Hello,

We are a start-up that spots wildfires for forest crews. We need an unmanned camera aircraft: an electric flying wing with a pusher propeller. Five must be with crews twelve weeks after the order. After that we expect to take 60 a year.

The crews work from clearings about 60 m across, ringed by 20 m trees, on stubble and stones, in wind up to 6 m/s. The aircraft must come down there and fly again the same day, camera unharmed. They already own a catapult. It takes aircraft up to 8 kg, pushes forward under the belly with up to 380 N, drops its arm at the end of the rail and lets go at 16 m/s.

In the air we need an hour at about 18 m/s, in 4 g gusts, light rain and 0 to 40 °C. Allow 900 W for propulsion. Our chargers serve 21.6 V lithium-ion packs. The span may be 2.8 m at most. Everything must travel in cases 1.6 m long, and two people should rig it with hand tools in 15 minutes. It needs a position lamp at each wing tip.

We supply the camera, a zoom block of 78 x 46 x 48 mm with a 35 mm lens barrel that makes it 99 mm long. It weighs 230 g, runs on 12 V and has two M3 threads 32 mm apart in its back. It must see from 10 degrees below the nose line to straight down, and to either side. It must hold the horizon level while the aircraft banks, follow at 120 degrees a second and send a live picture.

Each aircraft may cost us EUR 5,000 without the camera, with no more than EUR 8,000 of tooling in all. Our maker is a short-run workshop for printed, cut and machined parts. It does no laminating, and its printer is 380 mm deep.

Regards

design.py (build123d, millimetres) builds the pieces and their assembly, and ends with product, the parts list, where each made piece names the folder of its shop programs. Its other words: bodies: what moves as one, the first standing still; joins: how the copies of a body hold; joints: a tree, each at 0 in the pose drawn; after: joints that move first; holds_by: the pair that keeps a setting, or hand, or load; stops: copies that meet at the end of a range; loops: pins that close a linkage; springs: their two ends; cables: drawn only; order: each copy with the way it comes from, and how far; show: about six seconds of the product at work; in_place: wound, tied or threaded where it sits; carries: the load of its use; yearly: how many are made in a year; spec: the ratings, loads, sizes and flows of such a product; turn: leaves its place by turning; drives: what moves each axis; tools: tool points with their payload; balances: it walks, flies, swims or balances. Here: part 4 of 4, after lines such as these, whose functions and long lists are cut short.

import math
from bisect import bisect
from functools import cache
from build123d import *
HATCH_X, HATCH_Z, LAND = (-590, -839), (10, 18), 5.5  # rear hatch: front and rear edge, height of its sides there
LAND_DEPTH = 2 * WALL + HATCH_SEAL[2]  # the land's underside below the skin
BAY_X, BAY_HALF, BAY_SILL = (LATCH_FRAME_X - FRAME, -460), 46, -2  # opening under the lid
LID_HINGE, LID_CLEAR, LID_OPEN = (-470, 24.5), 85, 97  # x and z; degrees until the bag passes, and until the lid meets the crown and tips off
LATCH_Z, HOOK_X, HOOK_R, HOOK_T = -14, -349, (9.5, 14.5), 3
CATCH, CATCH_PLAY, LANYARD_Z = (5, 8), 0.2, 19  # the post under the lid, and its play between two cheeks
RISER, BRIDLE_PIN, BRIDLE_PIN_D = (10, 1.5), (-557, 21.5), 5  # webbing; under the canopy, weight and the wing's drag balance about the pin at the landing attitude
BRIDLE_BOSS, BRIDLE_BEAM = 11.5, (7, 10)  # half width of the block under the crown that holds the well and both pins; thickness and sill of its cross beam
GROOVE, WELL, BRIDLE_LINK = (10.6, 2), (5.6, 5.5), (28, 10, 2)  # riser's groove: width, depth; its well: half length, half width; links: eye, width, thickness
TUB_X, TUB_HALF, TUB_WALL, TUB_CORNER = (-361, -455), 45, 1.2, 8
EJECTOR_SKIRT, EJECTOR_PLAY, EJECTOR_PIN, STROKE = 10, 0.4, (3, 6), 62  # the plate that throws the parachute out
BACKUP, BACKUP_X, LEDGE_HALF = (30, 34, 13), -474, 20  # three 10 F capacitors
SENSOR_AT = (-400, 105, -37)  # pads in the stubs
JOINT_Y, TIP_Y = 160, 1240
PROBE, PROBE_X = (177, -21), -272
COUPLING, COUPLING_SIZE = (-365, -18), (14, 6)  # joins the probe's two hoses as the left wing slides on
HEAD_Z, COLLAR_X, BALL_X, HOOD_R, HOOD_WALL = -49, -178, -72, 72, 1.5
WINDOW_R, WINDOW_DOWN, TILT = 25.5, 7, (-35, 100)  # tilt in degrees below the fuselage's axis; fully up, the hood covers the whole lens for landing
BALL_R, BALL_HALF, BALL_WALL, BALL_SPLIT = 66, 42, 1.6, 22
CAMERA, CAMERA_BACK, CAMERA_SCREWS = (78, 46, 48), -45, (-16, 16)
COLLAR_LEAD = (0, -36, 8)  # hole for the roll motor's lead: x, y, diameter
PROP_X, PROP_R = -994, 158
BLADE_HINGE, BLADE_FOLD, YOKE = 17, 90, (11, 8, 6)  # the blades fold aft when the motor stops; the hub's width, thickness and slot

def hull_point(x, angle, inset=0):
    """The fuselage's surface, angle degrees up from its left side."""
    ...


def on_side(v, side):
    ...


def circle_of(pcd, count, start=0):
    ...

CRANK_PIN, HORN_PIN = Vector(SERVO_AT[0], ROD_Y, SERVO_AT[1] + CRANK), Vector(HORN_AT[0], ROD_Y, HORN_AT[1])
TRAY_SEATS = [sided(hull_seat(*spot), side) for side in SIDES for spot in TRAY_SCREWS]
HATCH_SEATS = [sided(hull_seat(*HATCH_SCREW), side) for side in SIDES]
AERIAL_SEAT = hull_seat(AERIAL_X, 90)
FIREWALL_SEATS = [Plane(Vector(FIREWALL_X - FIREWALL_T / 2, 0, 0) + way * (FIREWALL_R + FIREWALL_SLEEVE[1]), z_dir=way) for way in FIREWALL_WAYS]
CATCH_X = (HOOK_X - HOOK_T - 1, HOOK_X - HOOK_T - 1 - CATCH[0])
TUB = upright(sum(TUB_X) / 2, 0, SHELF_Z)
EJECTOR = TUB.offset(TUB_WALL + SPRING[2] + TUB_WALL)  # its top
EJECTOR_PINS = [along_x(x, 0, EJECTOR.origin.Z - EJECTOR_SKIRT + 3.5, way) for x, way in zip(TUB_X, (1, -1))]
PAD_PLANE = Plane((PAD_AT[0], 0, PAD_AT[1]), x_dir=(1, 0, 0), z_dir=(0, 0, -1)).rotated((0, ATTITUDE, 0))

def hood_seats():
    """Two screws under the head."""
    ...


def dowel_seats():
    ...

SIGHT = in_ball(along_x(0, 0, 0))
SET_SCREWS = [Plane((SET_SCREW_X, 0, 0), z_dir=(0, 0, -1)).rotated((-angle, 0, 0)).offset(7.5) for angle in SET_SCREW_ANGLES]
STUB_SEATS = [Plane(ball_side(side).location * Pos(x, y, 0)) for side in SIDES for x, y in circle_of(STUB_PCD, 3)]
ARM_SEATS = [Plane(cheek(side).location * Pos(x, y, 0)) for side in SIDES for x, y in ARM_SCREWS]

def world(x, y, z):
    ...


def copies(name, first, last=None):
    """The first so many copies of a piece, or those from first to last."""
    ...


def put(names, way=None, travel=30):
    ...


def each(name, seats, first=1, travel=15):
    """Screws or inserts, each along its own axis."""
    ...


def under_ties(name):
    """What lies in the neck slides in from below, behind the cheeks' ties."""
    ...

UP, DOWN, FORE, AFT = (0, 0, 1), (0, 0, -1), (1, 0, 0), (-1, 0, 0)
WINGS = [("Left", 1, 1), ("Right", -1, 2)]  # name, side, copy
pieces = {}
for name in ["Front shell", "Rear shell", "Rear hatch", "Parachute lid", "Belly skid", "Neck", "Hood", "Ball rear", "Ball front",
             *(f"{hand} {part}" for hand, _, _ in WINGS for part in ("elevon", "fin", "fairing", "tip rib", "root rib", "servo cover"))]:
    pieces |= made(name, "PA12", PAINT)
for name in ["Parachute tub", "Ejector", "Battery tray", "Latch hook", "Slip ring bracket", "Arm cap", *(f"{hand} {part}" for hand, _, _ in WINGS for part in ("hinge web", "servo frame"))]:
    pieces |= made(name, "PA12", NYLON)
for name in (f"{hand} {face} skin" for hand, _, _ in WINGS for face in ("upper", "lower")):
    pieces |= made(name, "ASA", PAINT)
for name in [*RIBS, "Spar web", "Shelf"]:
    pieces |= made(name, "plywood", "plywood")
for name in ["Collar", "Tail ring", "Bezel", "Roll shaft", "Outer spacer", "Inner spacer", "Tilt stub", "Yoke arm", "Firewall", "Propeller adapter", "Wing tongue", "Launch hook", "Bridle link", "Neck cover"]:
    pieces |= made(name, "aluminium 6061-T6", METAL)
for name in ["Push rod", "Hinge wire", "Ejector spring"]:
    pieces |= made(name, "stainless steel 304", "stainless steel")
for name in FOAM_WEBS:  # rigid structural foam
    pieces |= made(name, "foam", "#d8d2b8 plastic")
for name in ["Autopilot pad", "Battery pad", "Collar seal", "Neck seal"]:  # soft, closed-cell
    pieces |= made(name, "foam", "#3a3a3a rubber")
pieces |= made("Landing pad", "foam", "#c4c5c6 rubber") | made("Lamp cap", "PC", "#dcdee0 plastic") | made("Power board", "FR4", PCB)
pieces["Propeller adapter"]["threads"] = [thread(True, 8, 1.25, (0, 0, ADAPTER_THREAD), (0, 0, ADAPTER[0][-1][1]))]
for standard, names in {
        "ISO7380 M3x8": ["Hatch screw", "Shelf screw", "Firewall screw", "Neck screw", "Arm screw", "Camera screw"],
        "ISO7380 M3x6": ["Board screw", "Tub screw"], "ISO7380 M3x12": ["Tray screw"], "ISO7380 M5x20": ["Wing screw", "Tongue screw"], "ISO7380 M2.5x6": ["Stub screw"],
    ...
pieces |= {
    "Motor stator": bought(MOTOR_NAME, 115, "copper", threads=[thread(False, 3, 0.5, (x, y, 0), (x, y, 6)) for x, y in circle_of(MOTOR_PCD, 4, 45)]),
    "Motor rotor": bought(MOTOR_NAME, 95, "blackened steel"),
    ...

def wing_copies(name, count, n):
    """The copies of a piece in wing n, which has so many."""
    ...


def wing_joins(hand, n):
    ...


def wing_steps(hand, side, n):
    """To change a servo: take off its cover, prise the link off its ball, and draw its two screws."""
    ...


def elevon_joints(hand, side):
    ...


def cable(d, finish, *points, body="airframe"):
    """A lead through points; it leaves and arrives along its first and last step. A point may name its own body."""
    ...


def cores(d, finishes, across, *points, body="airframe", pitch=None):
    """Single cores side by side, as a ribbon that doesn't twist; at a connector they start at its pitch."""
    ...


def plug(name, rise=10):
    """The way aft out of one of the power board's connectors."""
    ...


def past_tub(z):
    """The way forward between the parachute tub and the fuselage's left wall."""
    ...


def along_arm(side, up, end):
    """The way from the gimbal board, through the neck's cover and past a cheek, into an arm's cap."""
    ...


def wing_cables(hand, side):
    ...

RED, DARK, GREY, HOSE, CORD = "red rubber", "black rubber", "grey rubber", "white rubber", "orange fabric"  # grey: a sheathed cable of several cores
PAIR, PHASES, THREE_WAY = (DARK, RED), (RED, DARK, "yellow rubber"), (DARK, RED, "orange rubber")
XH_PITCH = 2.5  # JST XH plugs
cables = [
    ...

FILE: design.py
    *cores(1.1, THREE_WAY, (0, 1, 0), *plug("latch"), (-568, 33, -6), (-562, 46, -16), (-546, 50, -27), (-515, 44, -35.5), (-487, 37, -35.5), *past_tub(-35),
           (-352, 45, -22), (-336, 33, -12), (-310, 26, -13), (-301, 14, -14), (-308, 6, -14), (-320, 6, -14), pitch=XH_PITCH),
    *cores(1.2, PAIR, (0, 1, 0), *plug("backup"), (-566, 26, -63.5), (-560, 25, -67.5), (-545, 23, -67), (-515, 14, -62), (-500, 8, -61.5), (BACKUP_X - BACKUP[0] / 2, 8, -61.5), pitch=XH_PITCH),
    *cores(1.5, PAIR, (0, 1, 0), *plug("gimbal"), (-566, 15, -63.5), (-560, 15, -67.5), (-545, 16, -67), (-520, 24, -58), (-487, 35, -49), *past_tub(-48),
           (-336, 37, -49), (-290, 26, -36), (-256, 13, -30), (-245, 13, -30), pitch=XH_PITCH),
    *cores(1.1, THREE_WAY, (0, 1, 0), (-245, -13, -30), (-256, -14, -27.5), (-268, -11, -35), (-264, -4, -45), (COLLAR_X - 76, -1.8, HEAD_Z + 1.5)),
    *cores(1.2, PHASES, (0, 1, 0), (-199, 0, -28), (-194, 0, -27.5), (-188, 0, -20.5), (-194, 0, HEAD_Z - COLLAR_LEAD[1]), (-215, 0, -15), (-235, 0, -25), (-243.4, 0, -26)),
    cable(3, GREY, (-279, 4, -49), (-268, 4, -49), (COLLAR_X - 76, 2.5, HEAD_Z)),
    cable(3, GREY, (COLLAR_X - 76, 0, HEAD_Z - 2.8), (-258, 0, -52.3), (-266, 2, -62), (-271, 5, -73), (-279.5, 6, -75)),  # video
    cable(3, GREY, (-279.5, -8, -77), (-272, -9, -76), (-264, -13, -66), (-270, -17, -54.5), (-279, -17, -52)),
    cable(1.8, DARK, (-336.5, 8, -74), (-343, 10, -73), (-350, 16, -66), (-353, 28, -58), (-359, 44, -55), *past_tub(-54)[::-1], (-487, 37, -55), (-520, 44, -49), (-550, 50, -43), (-575, 48, -20),
          (-590, 43, 2), (-700, 42, 6), (-765, 39, 20), (-790, 22, 33), (-804, 7, 35), AERIAL_SEAT.offset(-5).origin),
    *(cable(3, GREY, (-315, side * 12, -46), (-316, side * 14, -39), (-322, side * 26, -24), (-336, side * 36, -17), (-352, side * 58, -19), (-368, side * 88, -28), (x, side * 96, -31))
      for side, x in ((1, -389), (-1, -383))),
    *cores(2.6, (HOSE, HOSE), (0, 1, 0), (-389, 113, -29), (-380, 115, -28.5), (-367, 134, -21), (COUPLING[0], 148, COUPLING[1]), (COUPLING[0], JOINT_Y - COUPLING_SIZE[1], COUPLING[1])),
    *(cable(2.6, HOSE, (COUPLING[0] + k, JOINT_Y + COUPLING_SIZE[1], COUPLING[1]), (COUPLING[0] + k + 0.2, 168 - k / 2, COUPLING[1]), (-360.5 + k, 174.3 - k, -19.5), (-353, PROBE[0] - k, -20.9), (PROBE_X - 78, PROBE[0] - k, PROBE[1]))
      for k in (-2, 2)),
    # The riser, 8 kN aramid webbing, is hitched to the bridle pin from outside, and so is seen and changed in the field.
    # It tears out of its groove, and takes the opening shock over the steel fairlead pin
    cable(RISER[1], CORD, (TUB_X[1] + 6, 0, 24, "ejector"), *(hull_point(x, 90, GROOVE[1] / 2) for x in (BAY_X[1], LID_HINGE[0], -515, BRIDLE_PIN[0] + 14, BRIDLE_PIN[0] + WELL[0])),
          (BRIDLE_PIN[0] + 3.2, 0, BRIDLE_PIN[1] + 7.5),
          *((BRIDLE_PIN[0] + x, 0, BRIDLE_PIN[1] + z) for x, z in circle_of(BRIDLE_PIN_D + RISER[1] + 0.4, 8, 90)[:7]), (BRIDLE_PIN[0] + 3.6, 0, BRIDLE_PIN[1] + 3.2)),
    # the lid's lanyard, drawn without the slack that is packed with the pilot chute
    cable(1.6, CORD, (CATCH_X[1], 0, LANYARD_Z, "lid"), (TUB_X[0], 0, LANYARD_Z + 0.3, "lid"), (TUB_X[0] - 5, 0, LANYARD_Z + 1, "ejector")),
    *(lead for hand, side, _ in WINGS for lead in wing_cables(hand, side)),
    cable(4, GREY, (COLLAR_X - 40, 0, HEAD_Z), (COLLAR_X + 10, 0, HEAD_Z), body="head"),
    *cores(1.2, PHASES, (0, 0, 1), *along_arm(1, 1, 0), (-88, 63.7, HEAD_Z), (-84, 61, HEAD_Z), body="head"),
    cable(3, GREY, *along_arm(-1, 1, 1.9), (-87, -62, HEAD_Z + 3), (-85, -56, HEAD_Z + 4), body="head"),
    cable(3, GREY, *along_arm(-1, -1, 1.9), (-86, -64.3, HEAD_Z - 1.3), (-76, -64.6, HEAD_Z - 0.3), (BALL_X - 0.3, -60, HEAD_Z), (BALL_X, -54, HEAD_Z),
          (BALL_X, -BALL_HALF + 4, HEAD_Z, "camera"), (BALL_X, -CAMERA[1] / 2, HEAD_Z, "camera"), body="head")]

product = {
    "name": "Flying-wing camera aircraft with a pusher propeller",
    "yearly": 60,
    "pieces": pieces,

    "bodies": {
        "airframe": ["Front shell-1"],
        "propeller": ["Motor rotor-1", "Propeller adapter-1", *copies("Set screw", 2), "Propeller-1", "Propeller washer-1", "Propeller nut-1"],
        **{f"blade {n}": [f"Propeller blade-{n}"] for n in (1, 2)},
        "head": ["Roll shaft-1", "Roll rotor-1", "Inner spacer-1", "Roll nut-1", "Roll encoder ring-1", "Slip ring rotor-1", "Neck-1", "Hood-1", "Gimbal board-1", "Tilt stator-1", "Tilt encoder-1",
                 "Neck cover-1", "Neck seal-1", "Thermal pad-1", "Tilt spring-1", "Tilt shim-1", *copies("Neck cover screw", 2), *copies("Cover bush", 3), *copies("Arm cap", 2), *copies("Arm dowel", 4),
                 *(c for name, n in (("Roll bearing inner", 2), ("Neck screw", 4), ("Gimbal board screw", 4), ("Yoke arm", 2), ("Arm insert", 4), ("Arm screw", 4), ("Tilt bearing outer", 2), ("Hood screw", 2)) for c in copies(name, n))],
        "camera": ["Ball rear-1", "Ball front-1", "Camera-1", "Bezel-1", "Window-1", "Window seal-1", "Tilt rotor-1", "Tilt encoder ring-1",
                   *(c for name, n in (("Tilt stub", 2), ("Tilt bearing inner", 2), ("Stub insert", 6), ("Stub screw", 6), ("Ball screw", 4), ("Camera screw", 2)) for c in copies(name, n))],
        "latch": ["Latch servo shaft-1", "Latch hook-1", *copies("Latch hook screw", 2)],
        "lid": ["Parachute lid-1"],
        "ejector": ["Ejector-1", *copies("Ejector pin", 2), "Parachute-1"],
        **{f"{hand.lower()} elevon": [f"{hand} elevon-1", f"Ball stud-{2 * n}", f"Horn nut-{n}", *wing_copies("Elevon bush", 4, n)] for hand, _, n in WINGS},
        **{f"{hand.lower()} crank": [f"Servo arm-{n}", f"Ball stud-{2 * n - 1}"] for hand, _, n in WINGS},
        **{f"{hand.lower()} rod": [f"Push rod-{n}", *copies("Rod end", 2 * n - 1, 2 * n)] for hand, _, n in WINGS}},
    # Machine screws, studs and plain nuts are set with thread-locker; wing and hatch screws, undone in the field, have a nylon patch
    "joins": [
        *(join for hand, _, n in WINGS for join in wing_joins(hand, n)),
        *([a, b, "glue"] for a, b in [
            ("Rear shell-1", "Front shell-1"), ("Shell dowel-1", "Front shell-1"), ("Shell dowel-2", "Front shell-1"), ("Centre sleeve-1", "Front shell-1"),
            ("Bridle pin-1", "Front shell-1"), ("Fairlead pin-1", "Front shell-1"), *((link, "Centre sleeve-1") for link in copies("Bridle link", 2)),
            ("Bridle tape-1", "Front shell-1"), ("Hatch seal-1", "Rear shell-1"), ("Collar seal-1", "Front shell-1"), ("Neck seal-1", "Neck-1"), ("Battery pad-1", "Battery tray-1"),
            ("Belly skid-1", "Front shell-1"), ("Phase socket-1", "Speed controller-1"),
            *((pin, "Ejector-1") for pin in copies("Ejector pin", 2)), *((sleeve, "Rear shell-1") for sleeve in copies("Firewall sleeve", 6)),
            *((f"Arm cap-{n}", f"Yoke arm-{n}") for n in (1, 2)), ("Hose socket-1", "Front shell-1"), ("Hose plug-1", "Left root rib-1"),
            ("Tail ring-1", "Rear shell-1"), ("Belly skid-1", "Rear shell-1"), ("Battery socket-1", "Battery-1"), ("Arming socket-1", "Rear shell-1"), ("Probe-1", "Left root rib-1"),
            ("Landing pad-1", "Belly skid-1"),  # by double-sided tape, as it is changed after each landing
            # these five are held by foam tape, and peel off
            ("Autopilot pad-1", "Shelf-1"), ("Autopilot-1", "Autopilot pad-1"), ("Radio-1", "Shelf-1"), ("Satellite receiver-1", "Front shell-1"), ("Airspeed sensor-1", "Front shell-1"),
            ("Roll stator-1", "Collar-1"), ("Roll rotor-1", "Roll shaft-1"), ("Roll encoder ring-1", "Roll shaft-1"), ("Slip ring rotor-1", "Roll shaft-1"),
            ("Roll driver-1", "Slip ring bracket-1"), ("Tilt stator-1", "Yoke arm-1"), ("Tilt rotor-1", "Tilt stub-1"), ("Tilt encoder-1", "Yoke arm-2"),
            ("Tilt encoder ring-1", "Tilt stub-2"), ("Bezel-1", "Ball front-1"), ("Thermal pad-1", "Gimbal board-1")]),
        # the knurled inserts are melted in
        *([c, host, "press"] for name, n, host in [("Hatch insert", 2, "Rear shell-1"), ("Shelf insert", 4, "Front shell-1"), ("Collar insert", 4, "Front shell-1"),
                                                   ("Tray insert", 6, "Battery tray-1"), ("Arm insert", 4, "Neck-1"), ("Stub insert", 6, "Ball rear-1"),
                                                   ("Board insert", 4, "Front shell-1"), ("Arm dowel", 4, "Neck-1"), ("Roll bearing outer", 2, "Collar-1")] for c in copies(name, n)),
        *([f"Tilt bearing inner-{n}", f"Tilt stub-{n}", "press"] for n in (1, 2)),
        # the outer rings slide until the wave spring holds the right one on its shim; retaining compound then keeps that preload
        *([f"Tilt bearing outer-{n}", f"Yoke arm-{n}", "glue"] for n in (1, 2)),
        ["Parachute-1", "Ejector-1", "rests"],
        # the three plugs are pulled by hand against their sprung contacts, and the bushes snap in
        ["Arming plug-1", "Arming socket-1", "press"], ["Battery plug-1", "Battery socket-1", "press"], ["Phase plug-1", "Phase socket-1", "press"], ["Lead bush-1", "Collar-1", "press"],
        *([bush, "Neck cover-1", "press"] for bush in copies("Cover bush", 3)),
        *([strap, part, "tie"] for strap in copies("Battery strap", 2) for part in ("Battery-1", "Battery tray-1")),
        *(["Controller strap-1", part, "tie"] for part in ("Speed controller-1", "Battery tray-1")),
        *(["Backup strap-1", part, "tie"] for part in ("Backup capacitor-1", "Front shell-1"))],
    "joints": [
        {"name": "propeller", "type": "hinge", "on": "airframe", "moves": "propeller", "at": world(PROP_X, 0, 0), "axis": [-1, 0, 0]},
        *({"name": f"blade {n}", "type": "hinge", "on": "propeller", "moves": f"blade {n}", "at": world(PROP_X, side * BLADE_HINGE, 0), "axis": [0, 0, side],
           "range": [0, BLADE_FOLD], "holds_by": "load"} for _, side, n in WINGS),
        {"name": "camera roll", "type": "hinge", "on": "airframe", "moves": "head", "at": world(COLLAR_X, 0, HEAD_Z), "axis": [1, 0, 0]},
        {"name": "camera tilt", "type": "hinge", "on": "head", "moves": "camera", "at": world(BALL_X, 0, HEAD_Z), "axis": [0, 1, 0], "range": [angle - WINDOW_DOWN for angle in TILT]},
        {"name": "latch", "type": "hinge", "on": "airframe", "moves": "latch", "at": world(HOOK_X, 0, LATCH_Z), "axis": [-1, 0, 0], "range": [0, 90]},
        # at the end of this range the lid leaves its bars and trails on the lanyard
        {"name": "lid", "type": "hinge", "on": "airframe", "moves": "lid", "at": world(LID_HINGE[0], 0, LID_HINGE[1]), "axis": [0, -1, 0], "range": [0, LID_OPEN], "after": {"latch": 90},
         "holds_by": ["Latch hook-1", "Parachute lid-1"]},
        # the spring, 13 N falling to 2.7, throws the 200 g bag off the plate at about 2 m/s
        {"name": "ejector", "type": "slide", "on": "airframe", "moves": "ejector", "at": world(*EJECTOR.origin), "axis": [0, 0, 1], "range": [0, STROKE],
         "after": {"latch": 90, "lid": LID_CLEAR}, "holds_by": ["Parachute-1", "Parachute lid-1"]},
        *(joint for hand, side, _ in WINGS for joint in elevon_joints(hand, side))],
    "stops": [{"joint": "lid", "at": LID_OPEN, "between": ["Parachute lid-1", "Front shell-1"]},
              *({"joint": "ejector", "at": end, "between": ["Ejector pin-1", "Parachute tub-1"]} for end in (0, STROKE)),
              *({"joint": "camera tilt", "at": angle - WINDOW_DOWN, "between": ["Ball rear-1", "Yoke arm-1"]} for angle in TILT)],
    "springs": [{"copy": "Ejector spring-1", "from": ["airframe", world(*TUB.offset(TUB_WALL).origin)], "to": ["ejector", world(*EJECTOR.offset(-TUB_WALL).origin)]}],
    "loops": [{"type": "ball", "between": [f"{hand.lower()} rod", f"{hand.lower()} elevon"], "at": world(*on_side(HORN_PIN, side)), "axis": [0, 1, 0]} for hand, side, _ in WINGS],
    "drives": [
        {"joint": "propeller", "by": ["Motor stator-1", "Motor rotor-1"], "rated": 0.6, "peak": 0.8, "speed": 54000, "brake": False},
        {"joint": "camera roll", "by": ["Roll stator-1", "Roll rotor-1"], "rated": 0.15, "peak": 0.3, "speed": 700, "brake": False},  # 120 sideways, 10 degrees below the nose line
        {"joint": "camera tilt", "by": ["Tilt stator-1", "Tilt rotor-1"], "rated": 0.08, "peak": 0.15, "speed": 120, "brake": False},
        {"joint": "latch", "by": ["Latch servo-1", "Latch servo shaft-1"], "rated": 0.1, "peak": 0.3, "speed": 400, "brake": False},
        *({"joint": f"{hand.lower()} elevon", "by": [f"Servo-{n}", f"Servo arm-{n}"], "rated": 0.6, "peak": 1.4, "speed": 230, "brake": False} for hand, _, n in WINGS)],
    "tools": [{"on": "Camera-1", "at": world(BALL_X, 0, HEAD_Z), "payload_kg": 0}],  # the camera is the payload
    "carries": [{"on": copies("Spar web", 2), "newtons": 220, "way": [0, 0, 1]}],  # the lift of both panels at 4 g
    "balances": True,  # it flies: centre of gravity about 12% of the mean chord ahead of the neutral point, elevons 9 degrees up at 18 m/s
    "cables": cables,
    "order": [
        put("Front shell-1"), put(copies("Collar insert", 4), FORE), put(copies("Shelf insert", 4), UP, 110), put(copies("Board insert", 4), AFT, 40),
        *({"put": [link], "path": [[-3, 0, 0], [0, 0, -18], [-110, 0, 0]]} for link in copies("Bridle link", 2)),
        {"put": ["Bridle pin-1"], "path": [[0, BRIDLE_BOSS + 10.2, 0], [0, 0, -15], [-50, 0, 0]]}, put("Fairlead pin-1", UP),
        put("Centre sleeve-1", (0, 1, 0), 340), put(["Wing socket-1", "Hose socket-1"], (0, 1, 0)), put("Wing socket-2", (0, -1, 0)), put(copies("Shell dowel", 2), AFT),
        put("Power board-1", AFT, 45), put(copies("Board screw", 4), AFT, 40),  # tilted, it also passes the rear hatch
        {"group": "tray", "steps": [put("Battery tray-1"), *each("Tray insert", TRAY_SEATS), put("Battery pad-1", UP), {"put": copies("Battery strap", 2), "in_place": "threaded"}]},
        {"group": "tail", "steps": [
            put("Rear shell-1"), *each("Hatch insert", HATCH_SEATS), put("@tray", FORE, 330), *each("Tray screw", TRAY_SEATS), *each("Firewall sleeve", FIREWALL_SEATS),
            put(["Arming socket-1", "Arming plug-1"], (0, 1, 0), 40), put("Hatch seal-1", UP, 50)]},
        put("@tail", AFT, 40), put("Belly skid-1", DOWN), put("Landing pad-1", PAD_PLANE.z_dir),
        # what follows goes in, and comes out again, through the parachute bay and the rear hatch
        put("Launch hook-1", DOWN), put(copies("Hook screw", 2), UP, 130),
        {"put": ["Satellite receiver-1"], "path": [[0, SENSOR_AT[1], 0], [0, 0, 80]]}, {"put": ["Airspeed sensor-1"], "path": [[0, -SENSOR_AT[1], 0], [0, 0, 80]]},
        {"put": ["Backup capacitor-1"], "path": [[35, 0, 0], [0, 0, 110]]}, {"put": ["Backup strap-1"], "in_place": "wound"},
        {"group": "shelf", "steps": [put("Shelf-1"), put("Autopilot pad-1", UP), put("Autopilot-1", UP), put("Radio-1", DOWN)]},
        {"put": ["@shelf"], "path": [[0, 0, 7], [-81.3, 0, 0], [0, 0, 110]]},
        {"put": ["Latch servo-1", "Latch servo shaft-1"], "path": [[-45, 0, 0], [0, 0, 60]]}, *({"put": [c], "path": [[-30, 0, 0], [0, 0, 60]]} for c in copies("Latch servo screw", 2)),
        *({"put": [c], "path": [[-20, 0, 0], [0, 0, 60]]} for c in ("Latch hook-1", *copies("Latch hook screw", 2))),
        {"group": "tub", "steps": [put("Parachute tub-1"), put("Ejector spring-1", UP, 100), put("Ejector-1", UP, 100), *each("Ejector pin", EJECTOR_PINS)]},
        put("@tub", UP, 110), put(copies("Shelf screw", 2) + copies("Tub screw", 2), UP, 110), put("Parachute-1", UP, 110),
        # the servo holds its hook open while the lid is hung on its bars and shut
        {"put": ["Parachute lid-1"], "turn": {"at": world(LID_HINGE[0], 0, LID_HINGE[1]), "axis": [0, -1, 0], "angle": LID_OPEN - 1}, "path": [[-1, 0, 8], [0, 0, 40]]},
        put("Bridle tape-1", UP),
        {"group": "motor", "steps": [put("Firewall-1"), put(["Motor stator-1", "Motor rotor-1"], AFT), put(copies("Motor screw", 4), FORE)]},
        {"put": ["@motor"], "path": [[18, 0, 0], [0, 0, 1.5], [38, 0, 0], [0, 0, 1.3], [112, 0, 0], [0, 0, 90]]}, *each("Firewall screw", FIREWALL_SEATS),
        put("Propeller adapter-1", AFT, 50), *each("Set screw", SET_SCREWS), put("Tail ring-1", AFT, 60),
        {"group": "controller", "steps": [put("Speed controller-1"), put("Phase socket-1", UP)]},
        {"put": ["@controller"], "path": [[90, 0, 1], [0, 0, 80]]}, {"put": ["Controller strap-1"], "in_place": "wound"}, {"put": ["Phase plug-1"], "path": [[0, 0, 9], [25, 0, 0], [0, 0, 50]]},
        {"group": "pack", "steps": [put("Battery-1"), put("Battery socket-1", UP)]}, put("@pack", UP, 100), {"put": ["Battery plug-1"], "path": [[10, 0, 0], [0, 0, 30]]},
        {"group": "hatch", "steps": [put("Rear hatch-1"), put("Aerial-1", AERIAL_SEAT.z_dir), put("Aerial nut-1", -AERIAL_SEAT.z_dir, 10)]},
        {"put": ["@hatch"], "turn": {"at": world(*hull_point(HATCH_X[0] - LAND, 90, LAND_DEPTH)), "axis": [0, 1, 0], "angle": 3}, "path": [[-4.5, 0, 0.3], [0, 0, 50]]}, *each("Hatch screw", HATCH_SEATS),
        {"group": "neck", "steps": [put("Neck-1"), *each("Arm insert", ARM_SEATS, travel=30), under_ties("Neck seal-1")]},
        {"group": "gimbal board", "steps": [put("Gimbal board-1"), put("Thermal pad-1", FORE)]},
        {"group": "bracket", "steps": [put("Slip ring bracket-1"), put("Roll driver-1", FORE, 60)]},
        {"group": "roll unit", "steps": [
            put("Collar-1"), put("Lead bush-1", FORE), put(copies("Damper", 4), AFT), put(copies("Damper sleeve", 4), FORE),
            put(["Roll bearing outer-2", "Roll bearing inner-2"], FORE, 70), put(["Outer spacer-1", "Inner spacer-1"], FORE, 60),
            put(["Roll bearing outer-1", "Roll bearing inner-1"], FORE, 50), put(["Roll stator-1", "Roll rotor-1"], FORE, 40), put("Roll shaft-1", FORE, 80),
            put("Roll nut-1", AFT), put("Roll encoder ring-1", AFT), put("@bracket", AFT, 60), put(copies("Bracket screw", 2), FORE, 40),
            put(["Slip ring-1", "Slip ring rotor-1"], AFT, 50), put(copies("Slip ring screw", 2), AFT),
            put("@neck", FORE), put(copies("Neck screw", 4), FORE, 60), under_ties("@gimbal board"), put(copies("Gimbal board screw", 4), FORE, 60)]},
        put("Collar seal-1", FORE), put("@roll unit", FORE, 90), put(copies("Collar screw", 4), FORE, 80),
        {"group": "neck cover", "steps": [put("Neck cover-1"), put(copies("Cover bush", 3), FORE)]}, under_ties("@neck cover"), put(copies("Neck cover screw", 2), FORE, 60),
        {"group": "window", "steps": [put("Ball front-1"), *(put(part, SIGHT.z_dir) for part in ("Window seal-1", "Window-1", "Bezel-1"))]},
        {"group": "ball", "steps": [
            put("Ball rear-1"), *each("Stub insert", STUB_SEATS), put("Tilt stub-1", (0, 1, 0)), put("Tilt stub-2", (0, -1, 0)), *each("Stub screw", STUB_SEATS),
            *(put([f"Tilt bearing outer-{n}", f"Tilt bearing inner-{n}"], (0, side, 0)) for _, side, n in WINGS),
            put("Camera-1", SIGHT.z_dir, 90), put(copies("Camera screw", 2), -SIGHT.z_dir), put("@window", SIGHT.z_dir, 50), put(copies("Ball screw", 4), SIGHT.z_dir, 40)]},
        *({"group": f"arm {n}", "steps": [put(f"Yoke arm-{n}"), put(ring, (0, -side, 0))]} for (_, side, n), ring in zip(WINGS, ("Tilt spring-1", "Tilt shim-1"))),
        {"group": "yoke", "steps": [put("@ball"), put("@arm 1", (0, 1, 0)), put("@arm 2", (0, -1, 0)), put(["Tilt stator-1", "Tilt rotor-1"], (0, 1, 0)),
                                    put("Tilt encoder-1", (0, -1, 0)), put("Tilt encoder ring-1", (0, -1, 0)), put("Arm cap-1", (0, 1, 0)), put("Arm cap-2", (0, -1, 0))]},
        put("@yoke", FORE, 40), *each("Arm dowel", dowel_seats()), *each("Arm screw", ARM_SEATS, travel=30), put("Hood-1", FORE, 200), *each("Hood screw", hood_seats()),
        put("Joiner-1", (0, 1, 0), 540),
        *(step for hand, side, n in WINGS for step in [*wing_steps(hand, side, n), put(f"@{hand} wing", (0, side, 0), 230), put(f"Wing screw-{n}", UP)]),
        put(["Propeller-1", *copies("Propeller blade", 2)], AFT), put("Propeller washer-1", AFT), put("Propeller nut-1", AFT)],
    "show": [
        {"move": {"propeller": 720, "left elevon": 22, "right elevon": 22}, "seconds": 1, "steady": True},
        {"move": {"propeller": 1440, "left elevon": -22, "right elevon": 22, "camera tilt": 60}, "seconds": 1, "steady": True},
        {"move": {"propeller": 2520, "left elevon": 22, "right elevon": -22, "camera roll": -70}, "seconds": 1.5, "steady": True},
        {"move": {"propeller": 3240, "left elevon": 0, "right elevon": 0, "camera roll": 0, "camera tilt": TILT[0] - WINDOW_DOWN}, "seconds": 1.2},
        {"move": {"blade 1": BLADE_FOLD, "blade 2": BLADE_FOLD, "latch": 90}, "seconds": 0.5},
        {"move": {"lid": LID_CLEAR}, "seconds": 0.5},
        {"move": {"ejector": STROKE}, "seconds": 0.5}],
    "spec": {"grams": 7300, "size": [None, 2530, None], "volts": 21.6, "watts": 900,
             "loads": [{"on": "Launch hook-1", "newtons": 380, "way": [1, 0, 0]},  # 5.3 g off the catapult
                       {"on": "Bridle pin-1", "newtons": 1100, "way": [-1, 0, 1]}]},  # the canopy's opening shock
}
